**3.5-inch enterprise SATA hard drive**

**Who it's for**
- Operators of storage servers, whose racks run round the clock. They buy by capacity per bay and watts per terabyte.

**Goals**
- At least 18 TB for the host, with spare tracks on top
- Average rotational delay of 5 ms at most
- 10 W at most while working
- 720 g at most, as full shelves are near their load limit
- Five years of continuous duty with no servicing

**What it must fit**
- 3.5-inch bay to SFF-8301: 101.6 mm wide, at most 147 mm long and 26.1 mm high
- 6-32 UNC threads for screws that enter up to 3.5 mm. Bottom: four, 95.25 mm apart, at 41.28 and 117.48 mm from the connector end. Sides: three each, at 28.5, 70.1 and 130.1 mm, 6.35 mm above the bottom face
- SATA 22-pin plug to SFF-8323: 7 + 15 contacts at 1.27 mm pitch, tongues centred 3.5 mm above the bottom face, with guides for a backplane. The host gives 12 V and 5 V

**Use and environment**
- Plugged in and pulled out while the rack runs
- Power may fail at any moment; the recorded surfaces must come to no harm
- Cooled only by rack air passing along the case
- Switched off, it must survive a twisting knock of 20,000 rad/s² for 2 ms, either way

**Volume and cost**
- 2,000,000 a year
- Build cost of USD 200 at most

**Shop and suppliers**
- Our own clean rooms and electronics lines. Contract suppliers cover machining, forging, casting, sheet metal, powder metal, plastics, rubber, wire, glass, magnets, bearings, adhesives, plating and coatings.

# The design

Heights are in mm above the mounting face; Y is the distance from the connector end.

## What the bay and the rack ask for

Capacity means platter area, and the bay fixes the volume. The hard cases are 10 W with a full stack spinning, a gas seal that lasts five years, power loss with the heads over the platters, and a twist while parked.

## Fitting the platters into 26.1 mm

**1. Ten glass platters, 95 x 0.5.** A platter holds 2 TB. Nine give 18 TB with nothing left for spare tracks; ten give 20 TB. With 1.56 spacers the pitch is 2.06, so the stack runs from 4.2 to 23.24. Aluminium platters of 0.635 would put its top at 24.6, and the clamp, which stands 1.15 above the stack, would go through the cover.

**2. 7,200 rpm.** Half a turn takes 60 / 7,200 / 2 = 4.2 ms. At 5,400 rpm it takes 5.6 ms, which is too long.

**3. The board lies beside the platters.** The platters' rims reach Y 47.5 and the board ends at Y 41.2, under the actuator. The floor is at 2.7 under the platters but the deck over the board is at 8.2. A board under the stack would lift it by 5.5, more than two platters' worth. All board parts face the base, with 2.2 of room for the chips, so parts are placed on one side only, which saves cost. The chips themselves aren't in the model yet. Two pads, squeezed from 1.5 to 1.2, lead the controller's and motor driver's heat into the casting.

## Spending 10 W on data

**4. Helium at 0.85 bar.** At that pressure it has less than an eighth of air's density. Turbulent drag power goes roughly with density to the power 0.8, so 1 W of drag in helium becomes over 5 W in air. The drive is budgeted to draw 12 V x 0.5 A + 5 V x 0.6 A = 9 W; air would break the budget.

## Keeping helium in

**5. Two covers.** Rubber alone lets helium through over five years. A weld alone leaves no way to test and rework the inside first. So a 0.8 stainless cover on an EPDM gasket holds the gas for testing, then a 0.2 aluminium cover is laser welded to the base. Dimples in the inner cover meet the base and set the gasket's gap: 0.9 is squeezed to 0.7, or 22%.

**6. A cast aluminium base.** Machining from solid would take far too much cutting at 2,000,000 a year for the cost aim. Zinc casts well but has over twice the density, which the mass limit can't carry. A380 is vacuum cast, resin sealed and coated, then machined at its seats, threads, bores, platter shroud and weld lip. No thread runs through the wall of the sealed room. Only the motor bore, three lead holes and the feedthrough window enter the sealed room, and epoxy closes them.

## Holding and reading the stack

**7. Spindle and pivot held at both ends.** Each is fixed in the base and screwed to the inner cover. A shaft held only at the base would leave the tall stack on a cantilever.

**8. One spring clamp.** A 7075-T6 clamp is drawn down 0.15 by six screws. Its bead presses at diameter 28, the middle of the 25 to 31 spacers. The force is estimated at 750 N.

**9. Eleven arms from one block.** A 6061 extrusion is drilled and faced while solid, then slit into 0.6 arms, leaving 0.48 to each platter. Separate stacked arms would add up their thickness errors. The heads sit 49 from the pivot; a 37 degree swing takes them from the ramp to radius 20.

**10. A flat voice coil between two magnets.** The coil is 2.4 thick with 0.5 free on each side; 4 mm steel yokes close the flux. At 12 V and 8 ohm it takes 1.5 A, and at an estimated 58 N mm/A gives 87 N mm.

## Getting the heads off, and keeping them off

**11. A ramp at the rim.** Parking on the platters would leave heads touching glass in every knock. The acetal ramp lifts them clear, and its slots leave 0.12 on each side of a rim.

**12. The spinning platters power the retreat.** They weigh 83 g and store about 28 J at speed. Full coil power, 12² / 8 = 18 W, for half a second takes 9 J. No return spring has to be fought on every seek.

**13. An inertia latch.** Magnets draw a steel pin in the coil holder, and so the arms, home with at most an estimated 25 N mm. In the specified twist the 3.3 g coil alone, at a mean radius of 20 or more, needs 3.3e-3 x 0.02² x 20,000 = 26 N mm. So a balanced lever adds a hook. It catches the coil holder at about 3.5 degrees; the heads would reach radius 46 at about 6. A light spring opens it when the arms leave slowly.

## Plugging in live

**14. Long and short contacts.** Eleven contacts start 0.5 nearer the host and make first. The tongue's contact face is level with the board's inner face, so each contact is a flat blank with no bend.

## Making

- **Cast, then machined:** base, with 1 to 5 degrees of draft on its main walls and stock on its seats.
- **Stamped:** covers, yokes, lever, balance weight, contacts and solder anchors, each in one thickness.
- **Moulded round inserts:** SATA housing (PBT-GF30 V0), coil holder (PPS-GF40), latch (acetal).
- **Moulded, then slit:** ramp. Its lips end 0.1 thick, which our moulder can't fill.
- **Turned:** clamp and spacers; the spacers are then ground flat.
- **Rubber:** gasket moulded, crash stops cut from tube.
- **Others:** board etched, then its parts placed and reflowed; posts cold headed; latch spring and balance ring bent from wire; foam, films and labels die cut.
- **Bought:** motor, platters, suspensions, heads, magnets, coil, pivot, flexes, connectors, feedthrough, filter, desiccant, screws and pins.

## Assembly

1. Bond motor and feedthrough into the base; fit the motor flex and pot its leads.
2. Stack platters and spacers, pushed to opposite sides in turn; clamp and balance.
3. Fit the lower yoke with its magnet. Lower the ramp 3.5 short of its place, slide it over the rims and screw it down.
4. Lower the finished head stack swung out, then turn it onto the ramp.
5. Fit connector block, filter, desiccant, latch and upper yoke.
6. Screw on the inner cover and seal the six screws inside the gasket with foil. Fill with helium and seal the port the same way.
7. Tape and weld the outer cover; test for leaks.
8. Solder the plug to the board locally, as PBT melts below lead-free reflow heat. Fit cushion, pads, board and labels.

## Check against the brief

- **Capacity:** met, 20 TB.
- **Rotational delay:** met, 4.2 ms.
- **Power:** 9 W by estimate against 10; not shown until the draw is measured at work.
- **Mass:** about 650 g by estimate against 720; the first drives must be weighed to settle it.
- **Envelope:** met at nominal size, 101.6 x 146.5 x 25.9, but not yet shown with scatter. The casting's length may scatter by an estimated 0.4 either way, and its coat adds about 0.02 at each end: 146.5 + 0.4 + 2 x 0.02 = 146.94. A base of nominally 147 would pass the limit by up to 0.44, and by its coat alone even with no scatter. The last 0.2 of height must hold the weld bead and the cover's bulge; length and height are both to be tested. The width takes scatter and coat too, and is to be checked against SFF-8301's tolerance; the die must be corrected if length or width strays.
- **Mounting holes:** places met. The bottom threads and the side pair nearest the connector are 5 deep. The other four side threads run through a wall only 2.6 thick into open pockets; their strength is to be tested.
- **Plug and live plugging:** met in layout; mating to be tested.
- **Five years sealed:** to be tested. The casting needs resin sealing and a leak test outside our shop. The cover is 3003 brazing sheet, whose thin cladding adds little silicon to the seam; cracking is the risk, and a cover richer in silicon the remedy if trials show it. Helium's seepage through the epoxy joints is still to be worked out.
- **Five years of continuous duty:** open; wear of bearings, heads and ramp needs their makers' life data and a long run.
- **Power loss:** energy suffices; the retreat is to be tested.
- **Cooling by rack air:** to be tested.
- **Twist:** to be tested, both ways. The hook is laid out for arms thrown off the ramp, toward the platters; their rebound off the crash stop after the opposite twist must be calculated.
- **Cost:** not costed; suppliers must give prices, against the USD 200, and capacity for 2,000,000 a year. The casting, one-sided board and flat contacts serve it.

Accepted trade-offs: the ramp needs a second operation. The inner cover's rim lies only 0.2 below the weld lip, and the gasket may lift it by an estimated 0.09. The drive has no grip of its own; its tray pulls it out.

design.py (build123d, millimetres) builds the pieces and their assembly, and ends with product, the parts list, where each made piece names the folder of its shop programs. Its other words: bodies: what moves as one, the first standing still; joins: how the copies of a body hold; joints: a tree, each at 0 in the pose drawn; holds_by: the pair that keeps a setting, or hand, or load; stops: copies that meet at the end of a range; followers: pushed along until they touch; springs: their two ends; cables: drawn only; order: each copy with the way it comes from, and how far; show: about six seconds of the product at work; stands: false if it is held, hung or bolted down; mounted: what a wall, door or bench holds; part_of: the larger machine; in_place: wound, tied or threaded where it sits; yearly: how many are made in a year; spec: the ratings, loads, sizes and flows of such a product; turn: leaves its place by turning; tools: tool points with their payload. Part 1 of 2:

FILE: design.py
"""3.5-inch helium-filled SATA hard drive: ten platters, twenty heads, 7,200 rpm."""
from functools import cache
from math import radians, sin, sqrt, tan

from build123d import *


# Drive frame: X across from the centreline, Y from the connector end, Z up from the mounting face.
# An outline is a list of corners (x, y, radius).

# Envelope and 6-32 UNC mounting holes to SFF-8301
WIDTH, LENGTH, HEIGHT = 101.6, 146.5, 25.9  # 0.5 under the greatest length, for the casting's scatter and coat; 0.2 under the greatest height, for the weld bead and the cover's bulge
MOUNT_D, MOUNT_PITCH, MOUNT_DEPTH = 3.5, 25.4 / 32, 5
BOTTOM_HOLES = [(x, y) for x in (-47.625, 47.625) for y in (41.28, 117.48)]
SIDE_HOLE_YS, SIDE_HOLE_Z = (28.5, 70.1, 130.1), 6.35
BOTTOM_SINK_D, SIDE_SINK_D = 4, 4.1
SPINDLE, PIVOT = (0, 95), (-12, 39)

# Base, from below
Z_RAIL, Z_BELLY, Z_PANEL, Z_BAND, Z_CHANNEL = 0, 0.6, 0.9, 1.1, 1.1
Z_RIM, Z_RECESS, Z_NOTCH, Z_CORNER, Z_PARTING, Z_POCKET = 3.6, 5.1, 6.4, 7, 7.5, 17
RAIL_X, BAND_Y, STOCK = 47.8, 122.3, 0.3
RECESS = [(-53, -2, 0), (53, -2, 0), (53, 33.9, 0), (9, 33.9, 10), (-22.3, 25.8, 10.2), (-22.3, 43.6, 2), (-53, 43.6, 0)]
SIDE_POCKETS = [[(-53, 62.8, 0), (-45.3, 62.8, 3), (-40.4, 65.8, 3), (-44.4, 73.7, 2.2), (-53, 73.7, 0)],
                [(53, 58.6, 0), (53, 73.7, 0), (44.3, 73.7, 2.5), (41.8, 68.2, 5), (41.8, 60.4, 2), (45.4, 58.6, 3)]]
POCKET_LOBE = [(53, 55.8, 0), (53, 62, 0), (44.8, 62, 0), (45.9, 55.8, 1.6)]
FAR_CORNERS = [(-53, 124.6, 0), (-43.8, 124.6, 2), (-38.4, 145.8, 5), (19, 145.8, 30), (33, 135, 40), (42.4, 124, 4), (53, 124, 0), (53, 150, 0), (-53, 150, 0)]
FAR_POCKETS = [([(42.7, 124.6, 3), (48.6, 124.6, 3), (48.6, 144.3, 7), (28.6, 144.3, 2.2), (28.6, 140, 2.2), (33.4, 135.4, 30)], 11.5, 1.6),
               ([(-48.6, 125.2, 1), (-44.3, 125.2, 1.5), (-39.5, 145.6, 2), (-48.6, 142, 4)], 9.5, 0.7),
               ([(-47.4, 134.5, 1.8), (-42.9, 135.5, 2), (-40.7, 144.4, 1.5), (-47.4, 141.4, 3)], 12, 1.1)]
PANELS = [[(-41.5, 77.8, 1), (-25.9, 77.8, 1), (-25.9, 101.8, 1), (-41.5, 101.8, 1)],
          [(25.9, 76.4, 1), (39.8, 76.4, 1), (39.8, 123, 0), (24, 123, 0), (24, 87.6, 1), (25.9, 87.6, 0.6)]]
MOUNT_BOSS = [(53, -6.5, 0), (49, -6.5, 0), (47.4, -3.8, 2), (43.9, -2.4, 3.2), (43.9, 2.4, 3.2), (47.4, 3.8, 2), (49, 6.5, 0), (53, 6.5, 0)]
LABEL_RIB = [(28.8, 77, 0), (39.2, 77, 1), (39.2, 86, 0), (38.5, 86, 0), (38.5, 77.7, 0.4), (28.8, 77.7, 0)]

# Base, inside
Z_FLOOR, Z_STATOR, Z_PIVOT, Z_DECK, Z_FEED, Z_YOKE = 2.7, 4.6, 7, 8.2, 7.2, 9.5
Z_BOSS, Z_RAMP, Z_BAY, Z_BLOCK, Z_LEDGE, Z_LIP = 9.4, 13, 14, 15, 24, 25.7
SHROUD_R, LID_SEAT = 48.1, (99, 143.9, 3.5)
CAVITY = [(-40, 3.2, 2.5), (40, 3.2, 2.5), (40, 10.8, 4.5), (RAIL_X, 10.8, 2.5), (RAIL_X, 54.5, 3), (41, 58, 3), (37, 73, 0),
          (-36, 73, 0), (-39, 60.5, 4), (-RAIL_X, 60.5, 3), (-RAIL_X, 10.8, 2.5), (-40, 10.8, 4.5)]
DECK = [(-49, 2, 0), (49, 2, 0), (49, 35.7, 0), (8.7, 35.7, 10), (-20.6, 28, 8.5), (-20.6, 50, 2), (-29, 55.3, 3), (-49, 55.3, 0)]
FILTER_AT, FILTER = (-42.4, 129), (10.8, 2, 10.6)
NEAR_SCREW, FAR_SCREWS = (0, 6), [(x, LENGTH - 6) for x in (-45, 22, 45)]
COVER_SCREWS = [(x, y) for x in (-45, 45) for y in (6, 67)] + [NEAR_SCREW] + FAR_SCREWS
SEALED_SCREWS = [NEAR_SCREW, *FAR_SCREWS, SPINDLE, PIVOT]
CORES, CORE_D = [(-45.5, 6.6), (45.5, 6.6)], 4.4
FEED_AT, FEED_WINDOW, FEED, FEED_SEAT = (30.4, 18.6), (7, 15, 2.5), (10, 19, 1), (10.6, 19.6, 2.5)
TAP_DEPTH = {"cover": 4.2, "board": 4.4, "block": 3.6, "ramp": 3.8, "yoke": 3.9, "pivot": 3.8, "hub": 4.7}
PIN_D, PIN_DEPTH, SHOULDER_D, SHOULDER_DEPTH = 2, 4, 3, 0.8

# Covers and gasket
COVER, COVER_T, DIMPLE_D, DIMPLE_H, CLEAR_D = (98.6, 143.5, 3.3), 0.8, 4.4, 0.7, 2.2
Z_COVER = Z_LEDGE + DIMPLE_H
LID, LID_T, TAPE, TAPE_T = (100.4, 145.3, 2), HEIGHT - Z_LIP, (80, 122, 5), Z_LIP - Z_COVER - COVER_T
FILL_AT, FILL_D, SEAL_D, FILM_T = (12, 21), 1.5, 8.4, 0.1
GASKET_W, GASKET_H = 0.8, 0.9
GASKET_SIDE = [(41.3, 1.7, 1.5), (41.3, 9.5, 3.6), (49.2, 9.5, 1.5), (49.2, 63.3, 1.5), (41.3, 63.3, 3.6), (41.3, 70.7, 3.6),
               (49.2, 70.7, 1.5), (49.2, 144.8, 3.2)]

# Circuit board and what lies round it
Z_BOARD, BOARD_T = 1.7, 1.2
Z_PARTS = Z_BOARD + BOARD_T
BOARD = [(-48.3, 0.7, 0.6), (-42.2, 0.7, 0.5), (-42.2, 6.5, 0.5), (10.6, 6.5, 0.5), (10.6, 0.7, 0.5), (17.6, 0.7, 0.6), (17.6, 2.8, 0.5), (47.1, 2.8, 1),
         (47.1, 29.4, 1), (44, 29.4, 2), (40.6, 28.7, 2), (21.6, 28.7, 0.6), (21.6, 32.1, 0.8), (9.9, 32.1, 3), (-24.2, 23.3, 12.2), (-24.2, 40.3, 0.5),
         (-27.2, 40.3, 0.6), (-28, 41.2, 0.6), (-42.3, 41.2, 1), (-44, 37.9, 3), (-47.4, 36.3, 2), (-47.4, 11.3, 0.6), (-48.3, 10.3, 0.6)]
BOARD_SCREWS = [(-46, 2.6), (14.2, 2.6), (-44.6, 34.1), (18.9, 18.6), (39.6, 18.6)]
BLOCK_SCREWS, BOARD_PIN = BOARD_SCREWS[3:], (39.6, 22.8)
TIED_Y = BOARD_SCREWS[2][1]  # this screw's boss is one with the left side hole's, inside and out
BOARD_HOLES = [(*BOARD_PIN, 2.2), (44.8, 14.8, 2), (-41, 39, 1.8), (-2.1, 8.7, 1.8), (30.4, 12.5, 1), (30.4, 24.5, 1), (-36.4, 34.6, 0.8), (-39.3, 37.3, 0.8)]
CUSHION = [(40, 27.5, 1), (40, 32.8, 3), (21, 32.8, 5), (19, 31.6, 5), (10, 31.6, 10), (-24.6, 22.6, 12.6), (-24.4, 42.3, 1.2), (-27.9, 42.3, 2.2), (-28.2, 18.8, 16.2), (8, 27.5, 10)]
CUSHION_T = 3
CONTROLLER, DRIVER, CHIP_H, THERMAL_PAD = (9.2, 17.3), (-34.3, 20.9), 1, (7, 7, 0.5)
BOARD_LABEL_AT, BOARD_LABEL = (-17.1, 17.1), (6.2, 6.2, 1.2)
BASE_LABEL_AT, BASE_LABEL = (32.8, 82.5), (10.2, 8.6, 0.8)

# SATA 22-pin device plug, placed to SFF-8323; contacts from left to right, L makes first
PITCH, POWER_X, DATA_X, POWER_W, DATA_W, TONGUE_T, KEY_W, KEY_H = 1.27, -27.75, -8.7, 20.57, 10.41, 1.23, 1.15, 2.4
POWER_TONGUE_X, DATA_TONGUE_X = -27.1, -9.2
CONTACTS = [(x + (i - (len(row) - 1) / 2) * PITCH, kind) for x, row in ((POWER_X, "SSLLSLSSLLLLLSS"), (DATA_X, "LSSLSSL")) for i, kind in enumerate(row)]
PLUG_Y, CONTACT_T, CONTACT_W, TAIL_W, TAIL_Y, TIP_Y = 5.2, 0.2, 0.84, 0.44, 8.5, {"L": 1, "S": 1.5}
PLUG_EARS = [(-42.8, -42), (10.3, 11.3)]
# Its blind-mate guide channels, to SFF-8323, and two solder anchors
GUIDE_X, GUIDE, LEAD_IN = -20.69, (41.13, 2.2, 0.4), 0.5
ANCHOR_XS, ANCHOR_T, ANCHOR_PAD = (-40.3, 8.8), 0.4, (-6.3, 6.7, 1.3, 9.3)

# Motor flex: straight out from the spindle to a knee, then up a slope under the board
FLEX_ANGLE, KNEE_R, KNEE_TURN, SLOPE_FROM, SLOPE_TO, FLEX_END = 253.3, 27.7, -25, 23.5, 35, 44
MOTOR_PLUG = FLEX_END - 2.5
FLEX_W, FLEX_T, CHANNEL_W, TRACK_W, TRACK_PITCH, JOINT_D = 6.8, 0.2, 7.8, 1.6, 2, 2.4
LEAD_R, JOINT_R, LEAD_D, LEAD_ANGLES = 7.8, 9.7, 1, (-21, 0, 21)
WELL = [(4, -5.7, 1), (13.2, -5.7, 1.2), (13.2, 5.7, 1.2), (4, 5.7, 1)]

# Spindle motor, platters and clamp
CUP_D, Z_CUP, FLANGE_D, FLANGE_T, SHAFT_D, CENTRE_D, JOURNAL_D, STATOR_H = 12, 0.7, 14, 0.6, 4, 1.8, 5, 7.5
TIGHT, PLAY, GLUE = 0.02, 0.03, 0.04
PLATTERS, PLATTER_D, PLATTER_BORE, PLATTER_T, SPACER_D, SPACER_T, Z_STACK = 10, 95, 25, 0.5, 31, 1.56, 4.2
STEP, HUB_D = PLATTER_T + SPACER_T, PLATTER_BORE - PLAY
STACK_TOP, PLATTER_ZS = Z_STACK + PLATTERS * STEP - SPACER_T, [Z_STACK + PLATTER_T / 2 + i * STEP for i in range(PLATTERS)]
CLAMP_BORE, CLAMP_BOSS, CLAMP_DISH, CLAMP_R, CLAMP_SCREWS, CLAMP_DRAW = 9, 21.6, 19, 7, 6, 0.15
CLAMP_FOOT, CLAMP_FLOOR, CLAMP_ARCH, CLAMP_TOP = [STACK_TOP + z for z in (-1.1, -0.1, 0.35, 1.15)]
BEAD_AT, BEAD_R, COVE_R, RING_WIRE, RING_ARC = (PLATTER_BORE + SPACER_D) / 4, 3, 1, 0.8, 270
HUB_FOOT, HUB_BORE, HUB_ROOF, HUB_FACE, HUB_RIM, HUB_RECESS = 3.2, 20.8, 13.5, CLAMP_FOOT - CLAMP_DRAW, STACK_TOP + 0.1, 23

# Actuator, with its arms along +x
PARKED, SWING, HEAD_R, SWAGE_R, SWAGE_D = 21, 37, 49, 36, 2.2
BODY_R, PIVOT_D, PIVOT_FLANGE_D, Z_PIVOT_FLANGE, ARM_T = 7.5, 10, 11, 21.9, 0.6
ARM_GAP = (SPACER_T - ARM_T) / 2
Z_ARM = Z_STACK - ARM_GAP - ARM_T
ARM_TOP = Z_ARM + PLATTERS * STEP + ARM_T
ARM = [(0, -BODY_R, 0), (4, -BODY_R, 10), (38.2, -1.9, 2), (38.2, 1.9, 2), (4, BODY_R, 10), (0, BODY_R, 0)]
KEY_X, ROOT_R, ROOT_X, ROOT_H = -6.1, 8.8, -5, 2
DOVETAIL = [(-8, -1, 0), (KEY_X, -2.2, 0.4), (KEY_X, 2.2, 0.4), (-8, 1, 0)]
ARM_HOLES = [(13.5, 6), (21, 5.5), (27.5, 4)]
SWAGE_T, FOIL_T, RAIL_H, GIMBAL_H, TAB_RISE = 0.12, 0.05, 0.15, 0.09, 0.14
BEAM = [(4.4, -2, 0), (6, -2, 0), (14.4, -0.4, 0), (14.4, 0.4, 0), (6, 2, 0), (4.4, 2, 0)]
RAMP_X, RAMP_SCREWS, LUG_T = 53.2, [(57, -7.3), (55.6, -12.7)], 2
SPINE = [(RAMP_X - 1, -4.6, 0), (RAMP_X + 0.7, -4.6, 0), (RAMP_X + 1.8, -1.8, 0), (RAMP_X + 1.8, 5.3, 0), (RAMP_X - 1, 5.3, 0)]
PIP_D, PIP_H, PIP_R, PIP_CRUSH = 0.7, 0.4, 1.9, 0.2
SHOULDER_L = SHOULDER_DEPTH + LUG_T + PIP_H - PIP_CRUSH
FINGER_T, FINGER_TIP, RIM_SLOT, SLOT_D, LIMITER_T = PLATTER_T + 2 * (ARM_GAP + TAB_RISE), 0.94, 0.74, PLATTER_D + 0.6, 0.8

# Voice-coil motor
YOKE_T, MAGNET_T, AIR_GAP, COIL_T, COIL_ANGLE, MAGNET_ANGLE, FRAME_W = 4, 1.5, 0.5, 2.4, 30, 50, 1.4
Z_COIL = Z_YOKE + YOKE_T + MAGNET_T + AIR_GAP
POST_D, POST_BORE, POST_H, STOP_BORE, STOP_D, STOP_ALONG = 6, 2.8, 2 * (MAGNET_T + AIR_GAP) + COIL_T, 5.8, 8.4, 24.5
YOKE_HOLE, PILOT_H, PILOT_RELIEF, SPIGOT_H = 4.4, 1.6, 0.12, 2.2
YOKE_SHOULDER_D, YOKE_SHOULDER_L = 4, 1.2
YOKE_ROOM, YOKE_RELIEFS = 0.2, [(-43.3, y) for y in (SIDE_HOLE_YS[0], TIED_Y)]  # the cast boss under the lower yoke is faced clear of it
YOKE = [(-5.5, -28.6, 6), (-5.5, -8.6, 2), (-11.2, 0, 8), (-5.5, 8.6, 2), (-5.5, 28.6, 6), (-19, 28.6, 8), (-31.6, 13, 6), (-32, -6, 20), (-19, -28.6, 8)]
MAGNET_EAR = [(-26, 0.5, 0), (-31, 9.4, 2), (-29.2, 13.6, 1.5), (-22, 12, 0)]
BIAS_AT, BIAS_D = (-30.5, -1), 1.5
WEIGHT, WEIGHT_T = [(-13.1, -2.2, 1.3), (-13.1, 4.05, 1.3), (-22.6, 9.55, 1.3), (-22.6, -3.4, 1.3)], 2.5

# Inertia latch, drawn shut, and the lobe and tang on the coil holder that work it
LOBE = [(-29.6, 1.1, 0), (-32, 0.3, 0.3), (-31.9, -2.5, 1), (-29.3, -3.9, 0)]
TANG = [(-28.1, -8.6, 0), (-29.7, -12, 1), (-29, -13.7, 0.2), (-27, -11.7, 0)]
LATCH_R, LATCH_ANGLE, LATCH_OPEN, LATCH_SHUT, LATCH_H, STOP_PIN = 35.5, 213, 10, 3.2, 4.3, (5, -PIN_D / 2)
LEVER = [(-10.6, 1, 1), (0, -5.8, 2), (2.8, -5.8, 1), (2.8, 0.5, 0.5), (8, 1.4, 3), (11.8, 3.5, 1), (9.3, 6.1, 0.5), (8.2, 6.1, 0.2), (9.6, 4.3, 0.3),
         (7.2, 3.8, 3), (3, 2.8, 3), (-2, 2.7, 3), (-6, 1.9, 3), (-10.6, 1.9, 0.4)]
NOSE = [(-8.2, 0.2, 0.5), (0, -2.8, 2), (2.4, -1.6, 1), (2.6, 0.7, 0.5), (6.2, 1.3, 0.3), (6.2, 2.4, 0.3), (-2, 2.4, 3), (-6.6, 1.6, 0.4), (-6.1, 4.2, 0.5), (-7.3, 4.2, 0.5), (-8.2, 2.4, 0.5)]
LEVER_T, LATCH_HUB, LEVER_KEY = 0.8, 3.7, (-5, 0.4, 1.2)
WIRE_D, SPRING_R, SPRING_TURNS, SPRING_PITCH, SPRING_LEG, SPRING_WIND = 0.2, 2.1, 4.5, 0.25, 6.5, 35
Z_SPRING = Z_COIL + COIL_T + 0.35

# Places
AXIS, ACTUATOR = Pos(*SPINDLE), Pos(*PIVOT) * Rot(0, 0, PARKED)
MOTOR = Pos(*PIVOT) * Rot(0, 0, PARKED + SWING / 2)
LATCH = Pos(*PIVOT) * Rot(0, 0, LATCH_ANGLE) * Pos(LATCH_R, 0) * Rot(0, 0, 90)
IN_LATCH = Pos(0, 0, (COIL_T - LEVER_T) / 2)
FLEX = AXIS * Rot(0, 0, FLEX_ANGLE)
KNEE = FLEX * Pos(KNEE_R, 0) * Rot(0, 0, KNEE_TURN)
PLUG = Pos(0, PLUG_Y, 0) * Rot(90, 0, 0)
ANCHORS = [Pos(ANCHOR_XS[0], 0, Z_PARTS), Pos(ANCHOR_XS[1], 0, Z_PARTS + ANCHOR_T) * Rot(0, 180, 0)]
STOP = Vector(-STOP_ALONG, FRAME_W + STOP_D / 2).rotate(Axis.Z, -COIL_ANGLE - SWING / 2)
YOKE_HOLES = [(STOP.X, STOP.Y), (STOP.X, -STOP.Y)]
LOW = (Align.CENTER, Align.CENTER, Align.MIN)


def xy(frame, x=0, y=0):
    """Where a point of that frame lies in the drive."""
    return tuple((frame * Pos(x, y)).position)[:2]


POSTS = [xy(MOTOR, *p) for p in YOKE_HOLES]
PILOTS = POSTS[:1] + [xy(MOTOR * Pos(*YOKE_HOLES[1]), 0, y) for y in (-PILOT_RELIEF, PILOT_RELIEF)]
LATCH_PINS = [xy(LATCH), xy(LATCH, *STOP_PIN)]
RAMP_AT, SLOT_CENTRE = [xy(ACTUATOR, *p) for p in RAMP_SCREWS], xy(ACTUATOR.inverse(), *SPINDLE)
LEADS = [xy(FLEX * Rot(0, 0, a), LEAD_R) for a in LEAD_ANGLES]
JOINTS = [xy(FLEX * Rot(0, 0, a), JOINT_R) for a in LEAD_ANGLES]
CLAMP_HOLES = [xy(place) for place in PolarLocations(CLAMP_R, CLAMP_SCREWS)]


def outline(corners):
    with BuildSketch() as sketch:
        with BuildLine():
            FilletPolyline([c[:2] for c in corners], radius=[c[2] for c in corners], close=True)
        make_face()
    return sketch.face()


def box_corners(x0, y0, x1, y1, r=0):
    return [(x0, y0, r), (x1, y0, r), (x1, y1, r), (x0, y1, r)]


def centred(size, at=(0, 0)):
    w, h, r = size
    return box_corners(at[0] - w / 2, at[1] - h / 2, at[0] + w / 2, at[1] + h / 2, r)


def prism(profile, z0, z1, draft=0, mode=Mode.ADD, blend=0):
    """Extrudes a face or an outline from z0 to z1; it narrows toward z1 by the draft, and is rounded there by the blend."""
    solid = Solid.extrude(outline(profile) if isinstance(profile, list) else profile, (0, 0, z1 - z0))
    if draft:
        solid = solid.draft(solid.faces().sort_by(Axis.Z)[1:-1], Plane.XY, draft if z1 > z0 else -draft)
    if blend:
        solid = solid.fillet(blend, solid.faces().sort_by(Axis.Z)[-1 if z1 > z0 else 0].edges())
    add(Pos(0, 0, z0) * solid, mode=mode)


def rounds(places, d, z0, z1, draft=0, mode=Mode.ADD):
    """Bosses or holes from z0 to z1."""
    tip = d / 2 - abs(z1 - z0) * tan(radians(draft))
    with Locations([Pos(x, y, z0) * Rot(180 * (z1 < z0), 0, 0) for x, y in places]):
        Cone(d / 2, tip, abs(z1 - z0), align=LOW, mode=mode) if draft else Cylinder(d / 2, abs(z1 - z0), align=LOW, mode=mode)


def holes(places, d, z0, z1):
    rounds(places, d, z0, z1, mode=Mode.SUBTRACT)


def side_prism(points, plane, reach, mode=Mode.ADD):
    """Extrudes a side view to both sides of its plane."""
    extrude(plane * outline([(*p, 0) for p in points]), reach, both=True, mode=mode)


def turned(points):
    """Revolves a half section (diameter, z)."""
    with BuildPart() as part:
        with BuildSketch(Plane.XZ):
            Polygon([(d / 2, z) for d, z in points], align=None)
        revolve(axis=Axis.Z)
    return part.part


def ring(bore, d, z0, z1):
    return turned([(bore, z0), (d, z0), (d, z1), (bore, z1)])


def plate(corners, t):
    with BuildPart() as part:
        prism(corners, 0, t)
    return part.part


def sector(r0, r1, angle, wider, corner):
    """A fan shape about -x, with its straight sides set out by wider."""
    apex = wider / sin(radians(angle))
    with BuildSketch() as sketch:
        Polygon((apex, 0), (apex - 50, 50 * tan(radians(angle))), (apex - 50, -50 * tan(radians(angle))), align=None)
        Circle(r1, mode=Mode.INTERSECT)
        Circle(r0, mode=Mode.SUBTRACT)
        fillet(sketch.vertices().filter_by(lambda v: v.X < -BODY_R), corner)
    return sketch.face()


def flex_strip(width, start, end, middle=0):
    """The plan of the motor flex, one of its tracks or its channel."""
    mitre = tan(radians(KNEE_TURN / 2))
    sides = [[(*xy(FLEX, start, y), 0), (*xy(FLEX, KNEE_R - y * mitre, y), 6 + y), (*xy(KNEE, end, y), 0)] for y in (middle - width / 2, middle + width / 2)]
    return sides[0] + sides[1][::-1]


def corner_bay(side):
    """The cored room between the platter shroud and a far corner."""
    with BuildSketch() as sketch:
        add(outline([(0, 100, 0), (side * 47.2, 100, 0), (side * 47.2, 143.3, 4.5), (0, 143.3, 0)]))
        with Locations(SPINDLE):
            Circle(SHROUD_R + 2.5, mode=Mode.SUBTRACT)
        fillet([sketch.vertices().sort_by(Axis.Y)[0], min(sketch.vertices(), key=lambda v: abs(v.X))], 1.5)
    return sketch.face()

@cache
def make_casting():
    """The base as die cast, with stock on its seats."""
    cut, top = Mode.SUBTRACT, Z_LIP + STOCK
    rim = centred((WIDTH, LENGTH, 2), (0, LENGTH / 2))
    with BuildPart() as envelope:
        prism(rim, Z_PARTING, top, 1)
        prism(rim, Z_PARTING, -STOCK, 1.5)
    with BuildPart() as part:
        prism(box_corners(-52, -1, 52, LENGTH + 1), Z_BELLY, top)
        # Sealed room
        prism(centred([s - 2 * STOCK for s in LID_SEAT[:2]] + [LID_SEAT[2]], (0, LENGTH / 2)), top, Z_LEDGE + STOCK, 5, cut)
        prism(CAVITY, Z_LEDGE + STOCK, Z_FLOOR, 2, cut)
        rounds([SPINDLE], 2 * (SHROUD_R - STOCK), Z_LEDGE + STOCK, Z_FLOOR, 2, cut)
        for side in (-1, 1):
            prism(corner_bay(side), Z_LEDGE + STOCK, Z_BAY, 2, cut, 0.5)
        rounds(FAR_SCREWS, 6.2, Z_BAY - 1, Z_LEDGE + STOCK, 2)
        # Air ways through the shroud, filter slot and sump
        for angle, reach, z in ((124, 52, Z_BAY + 1), (149, 51.5, Z_FLOOR + 1), (31, 51.5, Z_FLOOR + 1)):
            prism(AXIS * Rot(0, 0, angle) * outline(box_corners(45, -2, reach, 2, 1.5)), Z_LEDGE + STOCK, z, 2, cut)
        prism(centred((FILTER[0] + 0.4, FILTER[1] + 0.5, 0.6), FILTER_AT), Z_LEDGE + STOCK, Z_BAY, 2, cut)
        prism([(-37.4, 130.6, 1), (-35, 142.6, 2), (-21, 142.6, 1), (-30, 137, 20)], Z_BAY, 3.5, 2, cut)
        # Deck over the board, and its bosses
        prism(DECK, Z_FLOOR, Z_DECK, 3)
        prism(centred((*FEED[:2], 2), FEED_AT), Z_DECK, Z_FEED + STOCK, 5, cut)
        prism(box_corners(NEAR_SCREW[0] - 3.4, 1, NEAR_SCREW[0] + 3.4, NEAR_SCREW[1] + 3.4, 3), Z_DECK, Z_LEDGE + STOCK, 2)
        prism(LATCH * outline(box_corners(-2.6, -3.4, 7.6, 2.6, 2.5)), Z_DECK, Z_COIL + STOCK, 2)
        for x, end in ((-46.5, TIED_Y + 2.7), (46.5, SIDE_HOLE_YS[0] + 3.2)):
            prism(box_corners(x - 4.5, SIDE_HOLE_YS[0] - 3.2, x + 4.5, end, 2), Z_DECK, Z_BOSS, 3)
        rounds([SPINDLE], 19, Z_FLOOR, Z_STATOR + STOCK, 5)
        rounds([PIVOT], 7.6, Z_FLOOR, Z_PIVOT + STOCK, 3)
        rounds(RAMP_AT, 6.8, Z_FLOOR, Z_RAMP + STOCK, 2)
        prism(box_corners(43, 42, 49, 58), Z_FLOOR, Z_RAMP - 0.5, 2)
        rounds(POSTS, 8, Z_DECK, Z_YOKE + STOCK, 5)
        rounds(POSTS, YOKE_HOLE + 1, Z_YOKE + STOCK, Z_YOKE + PILOT_H + STOCK, 5)
        rounds(BLOCK_SCREWS, 6, Z_DECK, Z_BLOCK + STOCK, 2)
        rounds(BOARD_SCREWS[:3] + [BOARD_PIN], 5, Z_DECK, Z_BOSS, 3)
        rounds([(x, BOTTOM_HOLES[0][1]) for x in (-46.2, 46.2)], 6.8, Z_FLOOR, Z_BOSS - 0.5, 3)
        # Underside: board recess, pockets and the lower band, with rounded mouths
        side_prism([(BAND_Y - 1, Z_BAND - 1), (150, Z_BAND - 1), (150, Z_BAND), (BAND_Y, Z_BAND)], Plane.YZ, 53, cut)
        prism(RECESS, Z_BELLY, Z_RECESS, 3, cut, 0.5)
        for pocket in SIDE_POCKETS:
            prism(pocket, Z_BELLY, Z_POCKET, 2, cut, 1.2)
        prism(POCKET_LOBE, Z_BELLY, 5, 2, cut, 1.2)
        prism(FAR_CORNERS, Z_BAND, Z_CORNER, 3, cut)
        for z, radius in ((Z_BELLY, 0.9), (Z_BAND, 1.3)):
            mouths = part.edges().filter_by_position(Axis.Z, z - 0.01, z + 0.01).filter_by(lambda e: abs(e.center().X) < 51.9 and 0 < e.center().Y < LENGTH)
            fillet(mouths.filter_by(lambda e: e.length < 100 and abs(e.center().Z - z) < 0.01), radius)
        for pocket, z, blend in FAR_POCKETS:
            prism(pocket, Z_CORNER, z, 3, cut, blend)
        prism(box_corners(6, 143.5, 17.7, LENGTH + 1, 0.8), Z_CORNER, 2.6, 3)
        prism(box_corners(-42.9, -2, 11.3, 7.4, 0.6), Z_RECESS, Z_NOTCH, 5, cut)
        # Label panels and the channel of the motor flex
        for panel in PANELS:
            prism(panel, Z_BELLY, Z_PANEL, 20, cut)
        prism(LABEL_RIB, Z_PANEL, Z_BELLY + 0.1, 20)
        prism(flex_strip(CHANNEL_W, 10, SLOPE_TO + 3), Z_BELLY, Z_CHANNEL, 10, cut)
        prism(FLEX * outline(WELL), Z_BELLY, Z_CHANNEL, 10, cut)
        with BuildPart(mode=cut):
            prism(KNEE * outline(box_corners(SLOPE_FROM - 1, -3.8, SLOPE_TO + 3, 3.8)), Z_CHANNEL, Z_RECESS, 3)
            side_prism([(SLOPE_FROM, Z_CHANNEL), (SLOPE_TO + 4, Z_CHANNEL), (SLOPE_TO + 4, Z_RECESS), (SLOPE_TO, Z_RECESS)], Plane(KNEE * Rot(90, 0, 0)), 5, Mode.INTERSECT)
        # Side rails, falling away at both ends; with the mounting bosses they form the mounting face
        with BuildPart():
            for side in (-1, 1):
                prism(box_corners(side * RAIL_X, -2, side * 53, LENGTH + 2), Z_POCKET + 0.5, Z_RAIL, 2)
            side_prism([(-3, 0), (12.6, 0), (11, Z_RIM), (-3, Z_RIM)], Plane.YZ, 54, cut)
            side_prism([(133, 0), (150, 0), (150, Z_CORNER), (142.5, Z_CORNER)], Plane.YZ, 54, cut)
        prism(box_corners(18.4, -2, 52, 2.4, 1), Z_RECESS, Z_RIM, 10)
        for x, y in BOTTOM_HOLES:
            side = 1 if x > 0 else -1
            prism([(side * u, y + v, r) for u, v, r in MOUNT_BOSS], Z_RECESS if y < 50 and x < 0 else Z_BAND, Z_RAIL, 2)
            prism(box_corners(side * 42.6, SIDE_HOLE_YS[0] - 3.2, side * 50, SIDE_HOLE_YS[0] + 3.2 if side > 0 else TIED_Y, 1), Z_RECESS, Z_RIM, 5)
        rounds(BOARD_SCREWS + [BOARD_PIN], 5, Z_RECESS, Z_PARTS, 5)
        rounds(POSTS[1:], 5, Z_RECESS, Z_RECESS - 0.6, 10)
        # Cores under the near screws of the cover
        rounds(CORES, CORE_D, Z_BOARD, Z_POCKET, 1.5, cut)
        add(envelope.part, mode=Mode.INTERSECT)
    return part.part


@cache
def make_base():
    cut, top = Mode.SUBTRACT, HEIGHT + 1
    with BuildPart() as part:
        add(make_casting())
        # Weld lip, gasket ledge, shroud and seats
        prism(box_corners(-52, -1, 52, LENGTH + 1), 0, Z_LIP, mode=Mode.INTERSECT)
        prism(centred(LID_SEAT, (0, LENGTH / 2)), Z_LEDGE, top, mode=cut)
        prism(centred(FEED_SEAT, FEED_AT), Z_FEED, Z_BOSS, mode=cut)
        prism(centred(FEED_WINDOW, FEED_AT), Z_PARTS, Z_BOSS, mode=cut)
        with BuildPart(mode=cut):
            add(AXIS * ring(40, 2 * SHROUD_R, Z_FLOOR, top))
        for places, d, z in SEATS:
            holes(places, d, z, z + 1)
        # Pilots for the lower yoke: one is round; the other, of two arcs, bears only across their line, as a diamond pin does
        for place in PILOTS:
            add(Pos(*place) * ring(YOKE_HOLE + TIGHT, 9, Z_YOKE, Z_YOKE + PILOT_H), mode=cut)
        # Seats for the ramp screws' shoulders
        holes(RAMP_AT, SHOULDER_D, Z_RAMP, Z_RAMP - SHOULDER_DEPTH)
        # Motor bore and lead holes; no other hole reaches the sealed room
        holes([SPINDLE], CUP_D, 0, Z_STATOR)
        holes(LEADS, LEAD_D, 0, Z_STATOR)
        holes(LATCH_PINS, PIN_D, Z_COIL, Z_COIL - PIN_DEPTH)
        holes([BOARD_PIN], PIN_D, Z_PARTS, Z_PARTS + PIN_DEPTH)
        for places, d, _, z, depth in TAPPED:
            holes(places, d, z, z + depth)
        rounds(BOTTOM_HOLES, BOTTOM_SINK_D, 0, 1, 45, cut)
        for side in (-1, 1):
            with Locations([Pos(side * WIDTH / 2, y, SIDE_HOLE_Z) * Rot(0, -90 * side, 0) for y in SIDE_HOLE_YS]):
                Cylinder(MOUNT_D / 2, MOUNT_DEPTH, align=LOW, mode=cut)
                Cone(SIDE_SINK_D / 2, 0, SIDE_SINK_D / 2, align=LOW, mode=cut)
    return part.part


# Faced seats (places, diameter, height) and threads (places, diameter, pitch, mouth, depth upward) of the base
SEATS = [([SPINDLE], 20, Z_STATOR), ([PIVOT], 8, Z_PIVOT), (POSTS, 6.4, Z_YOKE + PILOT_H), (RAMP_AT, 6.2, Z_RAMP), (BLOCK_SCREWS, 6.4, Z_BLOCK), (LATCH_PINS, 7.6, Z_COIL),
         (YOKE_RELIEFS, 7, Z_YOKE - YOKE_ROOM)]
TAPPED = [(COVER_SCREWS, 2, 0.4, Z_LEDGE, -TAP_DEPTH["cover"]), (BLOCK_SCREWS, 2, 0.4, Z_BLOCK, -TAP_DEPTH["block"]), (RAMP_AT, 2, 0.4, Z_RAMP - SHOULDER_DEPTH, -TAP_DEPTH["ramp"]),
          (POSTS, 2.5, 0.45, Z_YOKE + PILOT_H, -TAP_DEPTH["yoke"]), ([PIVOT], 3, 0.5, Z_PIVOT, -TAP_DEPTH["pivot"]),
          (BOARD_SCREWS, 2, 0.4, Z_PARTS, TAP_DEPTH["board"]), (BOTTOM_HOLES, MOUNT_D, MOUNT_PITCH, 0, MOUNT_DEPTH)]


def make_inner_cover():
    """Dimples sink the screw heads and limit the gasket's squeeze"""
    places = COVER_SCREWS + [SPINDLE, PIVOT]
    with BuildPart() as part:
        prism(centred(COVER, (0, LENGTH / 2)), 0, COVER_T)
        rounds(places, DIMPLE_D + 2 * DIMPLE_H, 0, -DIMPLE_H, 45)
        rounds(places, DIMPLE_D + 2 * DIMPLE_H, COVER_T, COVER_T - DIMPLE_H, 45, Mode.SUBTRACT)
        holes(places, CLEAR_D, -1, 1)
        holes([FILL_AT], FILL_D, -1, 1)
    return part.part


def make_gasket():
    with BuildPart() as part:
        with BuildSketch():
            edge = add(outline(GASKET_SIDE + [(-x, y, r) for x, y, r in GASKET_SIDE[::-1]]))
            offset(edge, -GASKET_W, mode=Mode.SUBTRACT)
        extrude(amount=GASKET_H)
        fillet(part.faces().sort_by(Axis.Z)[0].edges(), 0.3)
    return part.part


def make_cover_tape():
    """Bonds the two covers, so that the thin one doesn't bulge; it ends short of the rim, where the gasket lifts the inner one by 0.09."""
    with BuildPart() as part:
        prism(centred(TAPE, (0, LENGTH / 2)), 0, TAPE_T)
        holes([FILL_AT, SPINDLE, PIVOT], SEAL_D + 1, 0, TAPE_T)
    return part.part


def make_outer_cover():
    return plate(centred(LID), LID_T)


def make_foil_seal():
    """Shuts the fill port, or a screw hole inside the gasket, until the outer cover is welded."""
    with BuildPart() as part:
        Cylinder(SEAL_D / 2, FILM_T, align=LOW)
    return part.part


def make_board():
    with BuildPart() as part:
        prism(BOARD, 0, BOARD_T)
        holes(BOARD_SCREWS, CLEAR_D, 0, BOARD_T)
        for x, y, d in BOARD_HOLES:
            holes([(x, y)], d, 0, BOARD_T)
    return part.part


def contact_outline(kind):
    """A blade with a pointed tip, and a tail whose shoulders key it in the housing."""
    half = [(0.15, TIP_Y[kind], 0.1), (CONTACT_W / 2, TIP_Y[kind] + 0.5, 0.1), (CONTACT_W / 2, PLUG_Y - 0.1, 0.1), (TAIL_W / 2, PLUG_Y + 0.2, 0.1), (TAIL_W / 2, TAIL_Y, 0.1)]
    return half + [(-x, y, r) for x, y, r in half[::-1]]


@cache
def make_long_contact():
    return plate(contact_outline("L"), CONTACT_T)


@cache
def make_short_contact():
    return plate(contact_outline("S"), CONTACT_T)


@cache
def make_anchor():
    """A solder pad with a dovetail that is moulded into the plug"""
    return plate(anchor_outline(), ANCHOR_T)


def anchor_outline():
    x0, y0, x1, y1 = ANCHOR_PAD
    return [(x0, y0, 0.3), (-0.7, y0, 0.2), (-0.7, PLUG_Y + 1, 0.2), (-1.3, PLUG_Y + 0.3, 0.2), (1.3, PLUG_Y + 0.3, 0.2), (0.7, PLUG_Y + 1, 0.2),
            (0.7, y0, 0.2), (x1, y0, 0.3), (x1, y1, 0.3), (x0, y1, 0.3)]


def plug_inserts():
    """The 22 contacts and two anchors where they lie in the housing."""
    contacts = [Pos(x, 0, Z_PARTS) * (make_long_contact() if kind == "L" else make_short_contact()) for x, kind in CONTACTS]
    return [PLUG.inverse() * insert for insert in contacts + [place * make_anchor() for place in ANCHORS]]


def plug_body():
    """SATA plug with its L-keyed tongues along +z; y is the drive's Z."""
    cut, top, foot, roof, mouth = Mode.SUBTRACT, Z_PARTS + TONGUE_T, 0.8, Z_NOTCH - 0.1, 4.9
    with BuildPart() as part:
        prism(box_corners(-42.1, foot, 10.4, roof), 0, -1.2)
        prism([(-42.1, foot, 0), (-39.6, foot, 0), (-39.6, 5.4, 0), (-1.9, 5.4, 0), (-1.9, foot, 0), (10.4, foot, 0), (10.4, roof, 0), (-42.1, roof, 0)], 0, mouth, 0.5)
        # Guide channels in both end walls, and lead-ins all round the mouth
        middle = (GUIDE_X, Z_PARTS + TONGUE_T / 2)
        prism(centred([size + 0.1 for size in GUIDE], middle), mouth, 0, 0.5, cut)
        prism(centred([GUIDE[0] + 2 * LEAD_IN, GUIDE[1] + 2 * LEAD_IN, GUIDE[2] + LEAD_IN], middle), mouth, mouth - 0.7, 35, cut)
        prism(box_corners(-39.6 - LEAD_IN, -1, -1.9 + LEAD_IN, 5.4 + LEAD_IN), mouth, mouth - 0.7, 45, cut)
        with BuildPart() as tongues:
            for x, width, side in ((POWER_TONGUE_X, POWER_W, 1), (DATA_TONGUE_X, DATA_W, -1)):
                far, near, key = x - side * width / 2, x + side * width / 2, x + side * (width / 2 - KEY_W)
                prism([(far, Z_PARTS, 0), (key, Z_PARTS, 0), (key, top - KEY_H, 0), (near, top - KEY_H, 0), (near, top, 0), (far, top, 0)], 0, 4.7, 0.5)
            chamfer(tongues.edges().group_by(Axis.Z)[-1], 0.25)
        # Service port
        prism(box_corners(1.2, 2, 9, 5.1, 0.4), mouth, 0, 1, cut)
        # Ears on both faces of the board, and tabs on its outer face
        for x0, x1 in PLUG_EARS:
            for y0, y1 in ((foot, Z_BOARD), (Z_PARTS + 0.05, top)):
                prism(box_corners(x0, y0, x1, y1), 2.8, -1.2)
        for x0, x1, z in ((-21.9, -19.1, -1.7), (-3.9, -0.5, -3.5)):
            prism(box_corners(x0, foot, x1, Z_BOARD), 0, z)
    return part.part


def make_sata_housing():
    with BuildPart() as part:
        add(plug_body())
        add(plug_inserts(), mode=Mode.SUBTRACT)
    return part.part


def make_cushion():
    return plate(CUSHION, CUSHION_T)


def make_thermal_pad():
    """Leads a chip's heat into the base; 1.5 thick before it is squeezed."""
    return plate(centred(THERMAL_PAD), Z_RECESS - Z_PARTS - CHIP_H)


def make_board_label():
    return plate(centred(BOARD_LABEL), FILM_T)


def make_base_label():
    return plate(centred(BASE_LABEL), FILM_T)


def flex_layer(top, thickness):
    """Trims what is drawn in plan to a layer that follows the floor of the channel."""
    path = [(-40, Z_CHANNEL), (SLOPE_FROM, Z_CHANNEL), (SLOPE_TO, Z_RECESS), (FLEX_END + 1, Z_RECESS)]
    side_prism([(x, z - top) for x, z in path] + [(x, z - top - thickness) for x, z in path[::-1]], Plane(KNEE * Rot(90, 0, 0)), 30, Mode.INTERSECT)

def make_motor_flex():
    with BuildPart() as part:
        prism(flex_strip(FLEX_W, 12, FLEX_END), 0, Z_RECESS)
        prism(FLEX * outline(box_corners(10.6, -5.2, 12.8, 5.2, 0.8)), 0, Z_RECESS)
        rounds(JOINTS, JOINT_D, 0, Z_RECESS)
        flex_layer(0, FILM_T)
    return part.part


def make_flex_track(lane):
    joint, y = JOINTS[lane + 1], lane * TRACK_PITCH
    with BuildPart() as part:
        prism(flex_strip(TRACK_W, 13, FLEX_END - 0.5, y), 0, Z_RECESS)
        prism(outline([(*xy(FLEX, 13, y + s * TRACK_W / 2), 0) for s in (-1, 1)] + [(*xy(Pos(*joint) * Rot(0, 0, FLEX_ANGLE), 0, s), 0) for s in (1, -1)]), 0, Z_RECESS)
        rounds([joint], JOINT_D, 0, Z_RECESS)
        flex_layer(FILM_T, FLEX_T - FILM_T)
        rounds([joint], 1.2, Z_CHANNEL - FLEX_T, Z_BELLY - 0.1, 35)
    return part.part


def make_lead_seal():
    """Epoxy over the three lead holes."""
    with BuildPart() as part:
        prism(FLEX * outline(box_corners(4.2, -5.5, 9.8, 5.5, 1)), Z_CHANNEL, Z_CUP)
        holes([SPINDLE], CUP_D + 0.1, 0, Z_CHANNEL)
        holes(JOINTS, JOINT_D, 0, Z_CHANNEL)
        rounds(LEADS, LEAD_D - GLUE, Z_CHANNEL, Z_STATOR - 1)
    return part.part


def make_shaft():
    """The motor's fixed part; its flange seats on the base. The grooved oil bearing, with 3 microns of play and capillary seals, is inside the bought unit."""
    spigot, flange, tapped = CUP_D - GLUE, Z_STATOR + FLANGE_T, Z_LEDGE - TAP_DEPTH["cover"]
    end = [(0, Z_CUP + CENTRE_D / 2), (CENTRE_D, Z_CUP), (SHAFT_D - 0.4, Z_CUP), (SHAFT_D, Z_CUP + 0.2), (SHAFT_D + 0.4, Z_CUP), (spigot - 0.4, Z_CUP), (spigot, Z_CUP + 0.2)]
    return turned(end + [(spigot, Z_STATOR), (FLANGE_D, Z_STATOR), (FLANGE_D, flange), (CUP_D, flange), (CUP_D, flange + STATOR_H), (JOURNAL_D, flange + STATOR_H),
                         (JOURNAL_D, Z_LEDGE), (2, Z_LEDGE), (2, tapped), (0, tapped)])


def make_hub():
    """The motor's rotor with its magnet. Seat, flange and the clamp's spigot are finished on its own bearing; the seat passes the top platter."""
    bore, spigot = JOURNAL_D + 2 * PLAY, CLAMP_BORE - PLAY
    with BuildPart() as part:
        add(turned([(HUB_BORE, HUB_FOOT), (SPACER_D, HUB_FOOT), (SPACER_D, Z_STACK), (HUB_D, Z_STACK), (HUB_D, STACK_TOP), (HUB_D - 0.2, HUB_RIM), (HUB_RECESS, HUB_RIM),
                    (HUB_RECESS, HUB_FACE), (spigot, HUB_FACE), (spigot, CLAMP_FLOOR), (bore, CLAMP_FLOOR), (bore, HUB_ROOF), (HUB_BORE, HUB_ROOF)]))
        holes(CLAMP_HOLES, 2, HUB_FACE, HUB_FACE - TAP_DEPTH["hub"])
    return part.part


def make_clamp():
    """A spring, drawn free: its screws pull it down onto the hub, and its round bead then presses the middle of the spacers with 750 N."""
    bore, boss, dish, rim = CLAMP_BORE / 2, CLAMP_BOSS / 2, CLAMP_DISH / 2, SPACER_D / 2
    half, groove = sqrt(BEAD_R**2 - (BEAD_R - CLAMP_ARCH + STACK_TOP) ** 2), RING_WIRE + 0.05
    with BuildPart() as part:
        with BuildSketch(Plane.XZ):
            with BuildLine():
                FilletPolyline((boss, CLAMP_FOOT), (boss, CLAMP_ARCH), (BEAD_AT - half, CLAMP_ARCH), radius=COVE_R)
                ThreePointArc((BEAD_AT - half, CLAMP_ARCH), (BEAD_AT, STACK_TOP), (BEAD_AT + half, CLAMP_ARCH))
                Polyline((BEAD_AT + half, CLAMP_ARCH), (rim, CLAMP_ARCH), (rim, CLAMP_TOP), (dish, CLAMP_TOP), (dish, CLAMP_FLOOR), (bore, CLAMP_FLOOR), (bore, CLAMP_FOOT), (boss, CLAMP_FOOT))
            make_face()
        revolve(axis=Axis.Z)
        holes([(0, 0)], CLAMP_DISH + RING_WIRE, CLAMP_FLOOR, CLAMP_FLOOR + groove)
        holes(CLAMP_HOLES, CLEAR_D, CLAMP_FOOT, CLAMP_TOP)
    return part.part


def make_balance_ring():
    """Springs into the clamp's groove. Its length and the place of its gap are chosen on the balancer, for up to 0.65 g mm"""
    with BuildPart() as part:
        with BuildSketch(Plane.XZ), Locations((CLAMP_DISH / 2, 0)):
            Circle(RING_WIRE / 2)
        revolve(axis=Axis.Z, revolution_arc=RING_ARC)
    return part.part


def make_spacer():
    return ring(PLATTER_BORE, SPACER_D, 0, SPACER_T)


def make_platter():
    return ring(PLATTER_BORE, PLATTER_D, 0, PLATTER_T)


def make_stator():
    """Nine wound teeth"""
    with BuildPart() as part:
        add(ring(CUP_D, 14, 0, STATOR_H))
        with PolarLocations(8.1, 9):
            Box(2.6, 3.8, STATOR_H, align=LOW)
        with Locations((0, 0, 1)), PolarLocations(9.4, 9):
            Box(0.8, 5, STATOR_H - 2, align=LOW)
    return part.part


@cache
def arm_profile():
    """The extruded section, with a dovetail that keys the coil holder."""
    with BuildSketch() as sketch:
        Circle(BODY_R)
        add(outline(ARM))
        add(outline(DOVETAIL), mode=Mode.SUBTRACT)
    return sketch.face()


def arm_blank():
    """A slot across the dovetail keys the coil holder along the pivot."""
    with BuildPart() as part:
        prism(arm_profile(), Z_ARM, ARM_TOP)
        prism(box_corners(-10, -10, KEY_X, 10), Z_COIL, Z_COIL + COIL_T, mode=Mode.SUBTRACT)
    return part.part


def make_arm_block():
    with BuildPart() as part:
        add(arm_blank())
        with BuildSketch(*[Plane.XY.offset(Z_ARM + ARM_T + i * STEP) for i in range(PLATTERS)]):
            Polygon((0, 0), (BODY_R, 0), (BODY_R, -10), (40, -10), (40, 10), (0, 10), align=None)
            Circle(BODY_R, mode=Mode.SUBTRACT)
        extrude(amount=STEP - ARM_T, mode=Mode.SUBTRACT)
        for x, d in [(0, PIVOT_D), (SWAGE_R, SWAGE_D), *ARM_HOLES]:
            holes([(x, 0)], d, Z_ARM, ARM_TOP)
        holes([(0, 0)], PIVOT_FLANGE_D, Z_PIVOT_FLANGE, ARM_TOP)
    return part.part


def make_pivot_shaft():
    tapped = Z_LEDGE - TAP_DEPTH["cover"]
    with BuildPart() as part:
        add(turned([(0, Z_PIVOT - 3), (3, Z_PIVOT - 3), (3, Z_PIVOT), (6.6, Z_PIVOT), (6.6, Z_PIVOT + 0.6), (5, Z_PIVOT + 0.6), (5, Z_LEDGE), (2, Z_LEDGE), (2, tapped), (0, tapped)]))
        # Hexagon for the socket that screws it in
        with BuildSketch(Plane.XY.offset(Z_LEDGE)):
            RegularPolygon(5.5 / 2, 6, major_radius=False)
            Circle(1, mode=Mode.SUBTRACT)
        extrude(amount=-1.5)
    return part.part


def make_pivot_sleeve():
    """Its flange sets the height of the arms."""
    bore, seat, flange, foot, top = 5.06, PIVOT_D - GLUE, PIVOT_FLANGE_D - 0.2, Z_PIVOT + 0.63, Z_LEDGE - 1.53
    return turned([(bore, foot), (seat, foot), (seat, Z_PIVOT_FLANGE), (flange, Z_PIVOT_FLANGE), (flange, top), (bore, top)])


def make_voice_coil():
    with BuildPart() as part:
        prism(sector(10, 29, COIL_ANGLE, 0, 3.5), 0, COIL_T)
        prism(sector(13, 26, COIL_ANGLE, -3, 1), 0, COIL_T, mode=Mode.SUBTRACT)
    return part.part


def make_balance_weight():
    """Lies in the coil's window, and brings the head stack's centre of mass onto the pivot."""
    return plate(WEIGHT, WEIGHT_T)


def make_coil_holder():
    """A frame round the coil, with the latch's lobe and tang; its tall root fills the arm block's dovetail and cross slot."""
    with BuildPart() as part:
        with BuildSketch():
            add([sector(6, 29 + FRAME_W, COIL_ANGLE, FRAME_W, 3.5 + FRAME_W), outline(LOBE), outline(TANG)])
            add(sector(10, 29, COIL_ANGLE, 0, 3.5), mode=Mode.SUBTRACT)
        extrude(amount=COIL_T)
        with BuildPart():
            rounds([(0, 0)], 2 * ROOT_R, 0, COIL_T + ROOT_H, 1)
            rounds([(0, 0)], 2 * ROOT_R, 0, -ROOT_H, 1)
            side_prism([(-10, -ROOT_H), (ROOT_X - 0.1, -ROOT_H), (ROOT_X, 0), (ROOT_X - 0.1, COIL_T + ROOT_H), (-10, COIL_T + ROOT_H)], Plane.XZ, 10, Mode.INTERSECT)
        add(Pos(0, 0, -Z_COIL) * arm_blank(), mode=Mode.SUBTRACT)
        holes([BIAS_AT], BIAS_D, 0, COIL_T)
    return part.part


def make_bias_pin():
    """The magnets' ears draw it, and the arms, home from 5 degrees out, with 12 to 25 N mm."""
    return turned([(0, 0), (BIAS_D, 0), (BIAS_D, COIL_T), (0, COIL_T)])


def make_suspension():
    """As it lies on the ramp; +z faces the platter."""
    with BuildPart() as part:
        # Swage plate with its boss and two piezo elements
        prism(box_corners(-2.2, -2.2, 4.6, 2.2, 0.8), 0, SWAGE_T)
        rounds([(0, 0)], SWAGE_D, 0, -0.25)
        holes([(0, 0)], SWAGE_D - 0.4, -1, 1)
        for y in (-1.2, 1.2):
            prism(centred((1.4, 1, 0), (3.4, y)), 0, -0.1)
        # Hinge, load beam with its two rails, and gimbal
        prism(BEAM, 0, FOIL_T)
        prism(box_corners(4.6, -1.2, 5.8, 1.2), 0, FOIL_T, mode=Mode.SUBTRACT)
        for (x0, y0, _), (x1, y1, _) in (BEAM[1:3], BEAM[3:5]):
            inward = FOIL_T if y0 < 0 else -FOIL_T
            prism([(x0, y0, 0), (x1, y1, 0), (x1, y1 + inward, 0), (x0, y0 + inward, 0)], 0, -RAIL_H)
        prism(box_corners(HEAD_R - SWAGE_R - 0.5, -0.4, 14.4, 0.4), FOIL_T, GIMBAL_H)
        # Round-bottomed lift tab on the centreline
        prism(box_corners(14, -0.3, 14.4, 0.3), 0, -TAB_RISE - 0.1)
        with BuildSketch(Plane.YZ.offset(14.4)):
            with BuildLine():
                trough = ThreePointArc((-0.25, -TAB_RISE - 0.1), (0, -TAB_RISE), (0.25, -TAB_RISE - 0.1))
                Line(trough @ 1, trough @ 0)
            make_face()
        extrude(amount=2.2)
    return part.part


def make_slider():
    return plate(centred((1.25, 1, 0)), 0.23)


def make_preamplifier():
    """The head flex's end on the arm block's flat, with its chips."""
    with BuildPart() as part:
        prism(box_corners(0, -BODY_R - 0.4, 3.4, -BODY_R), 8.6, 23.5)
        for z in (9.5, 17.5):
            prism(box_corners(0.4, -BODY_R - 0.9, 3, -BODY_R - 0.4), z, z + 5)
    return part.part


def make_yoke():
    with BuildPart() as part:
        prism(YOKE, 0, YOKE_T)
        holes(YOKE_HOLES, YOKE_HOLE, 0, YOKE_T)
    return part.part


def make_magnet():
    """The ear on one pole reaches over the bias pin when the arms are parked."""
    with BuildPart() as part:
        prism(sector(12, 26.5, MAGNET_ANGLE, 0, 1), 0, MAGNET_T)
        prism(MAGNET_EAR, 0, MAGNET_T)
    return part.part


def post_section():
    """The upper spigot is pressed into its yoke; the lower one guides that yoke down onto the other."""
    slip, tight, top = YOKE_HOLE - 0.1, YOKE_HOLE + 0.06, POST_H + SPIGOT_H
    return [(slip - 0.6, -SPIGOT_H), (slip, 0.5 - SPIGOT_H), (slip, 0), (POST_D, 0), (POST_D, POST_H), (tight, POST_H), (tight, top - 0.3), (tight - 0.4, top)]


def make_post():
    return turned([(POST_BORE, -SPIGOT_H), *post_section(), (POST_BORE, POST_H + SPIGOT_H)])


def make_crash_stop():
    """Stretched over its post, and as long as the gap between the yokes."""
    return ring(STOP_BORE, STOP_D, 0, POST_H)


@cache
def make_inertia_lever():
    """Balanced on its pivot. Its light spring lets a slow arm out; a knock is too quick, and the undercut hook takes the tang."""
    with BuildPart() as part:
        prism(LEVER, 0, LEVER_T)
        for x, y, d in ((0, 0, LATCH_HUB), LEVER_KEY):
            holes([(x, y)], d, 0, LEVER_T)
    return part.part


def make_latch():
    """The lever's bush, spring post and nose, by which the lobe holds it shut while the arms are parked."""
    with BuildPart() as part:
        prism(NOSE, 0, COIL_T)
        prism(box_corners(4.4, 1.2, 5.4, SPRING_R - WIRE_D / 2, 0.3), COIL_T, LATCH_H)
        rounds([(0, 0)], LATCH_HUB, COIL_T, LATCH_H)
        holes([(0, 0)], PIN_D + 0.1, 0, LATCH_H)
        add(IN_LATCH * make_inertia_lever(), mode=Mode.SUBTRACT)
    return part.part


def make_latch_spring():
    """Its legs draw the latch open, toward the stop pin."""
    rise = SPRING_TURNS * SPRING_PITCH
    with BuildPart() as part:
        add(ring(2 * SPRING_R - WIRE_D, 2 * SPRING_R + WIRE_D, -WIRE_D / 2, rise + WIRE_D / 2))
        with Locations(Pos(0, SPRING_R, 0) * Rot(0, 90, 0), Pos(0, -SPRING_R, rise) * Rot(0, 90, 0)):
            Cylinder(WIRE_D / 2 - 0.005, SPRING_LEG, align=LOW)
    return part.part
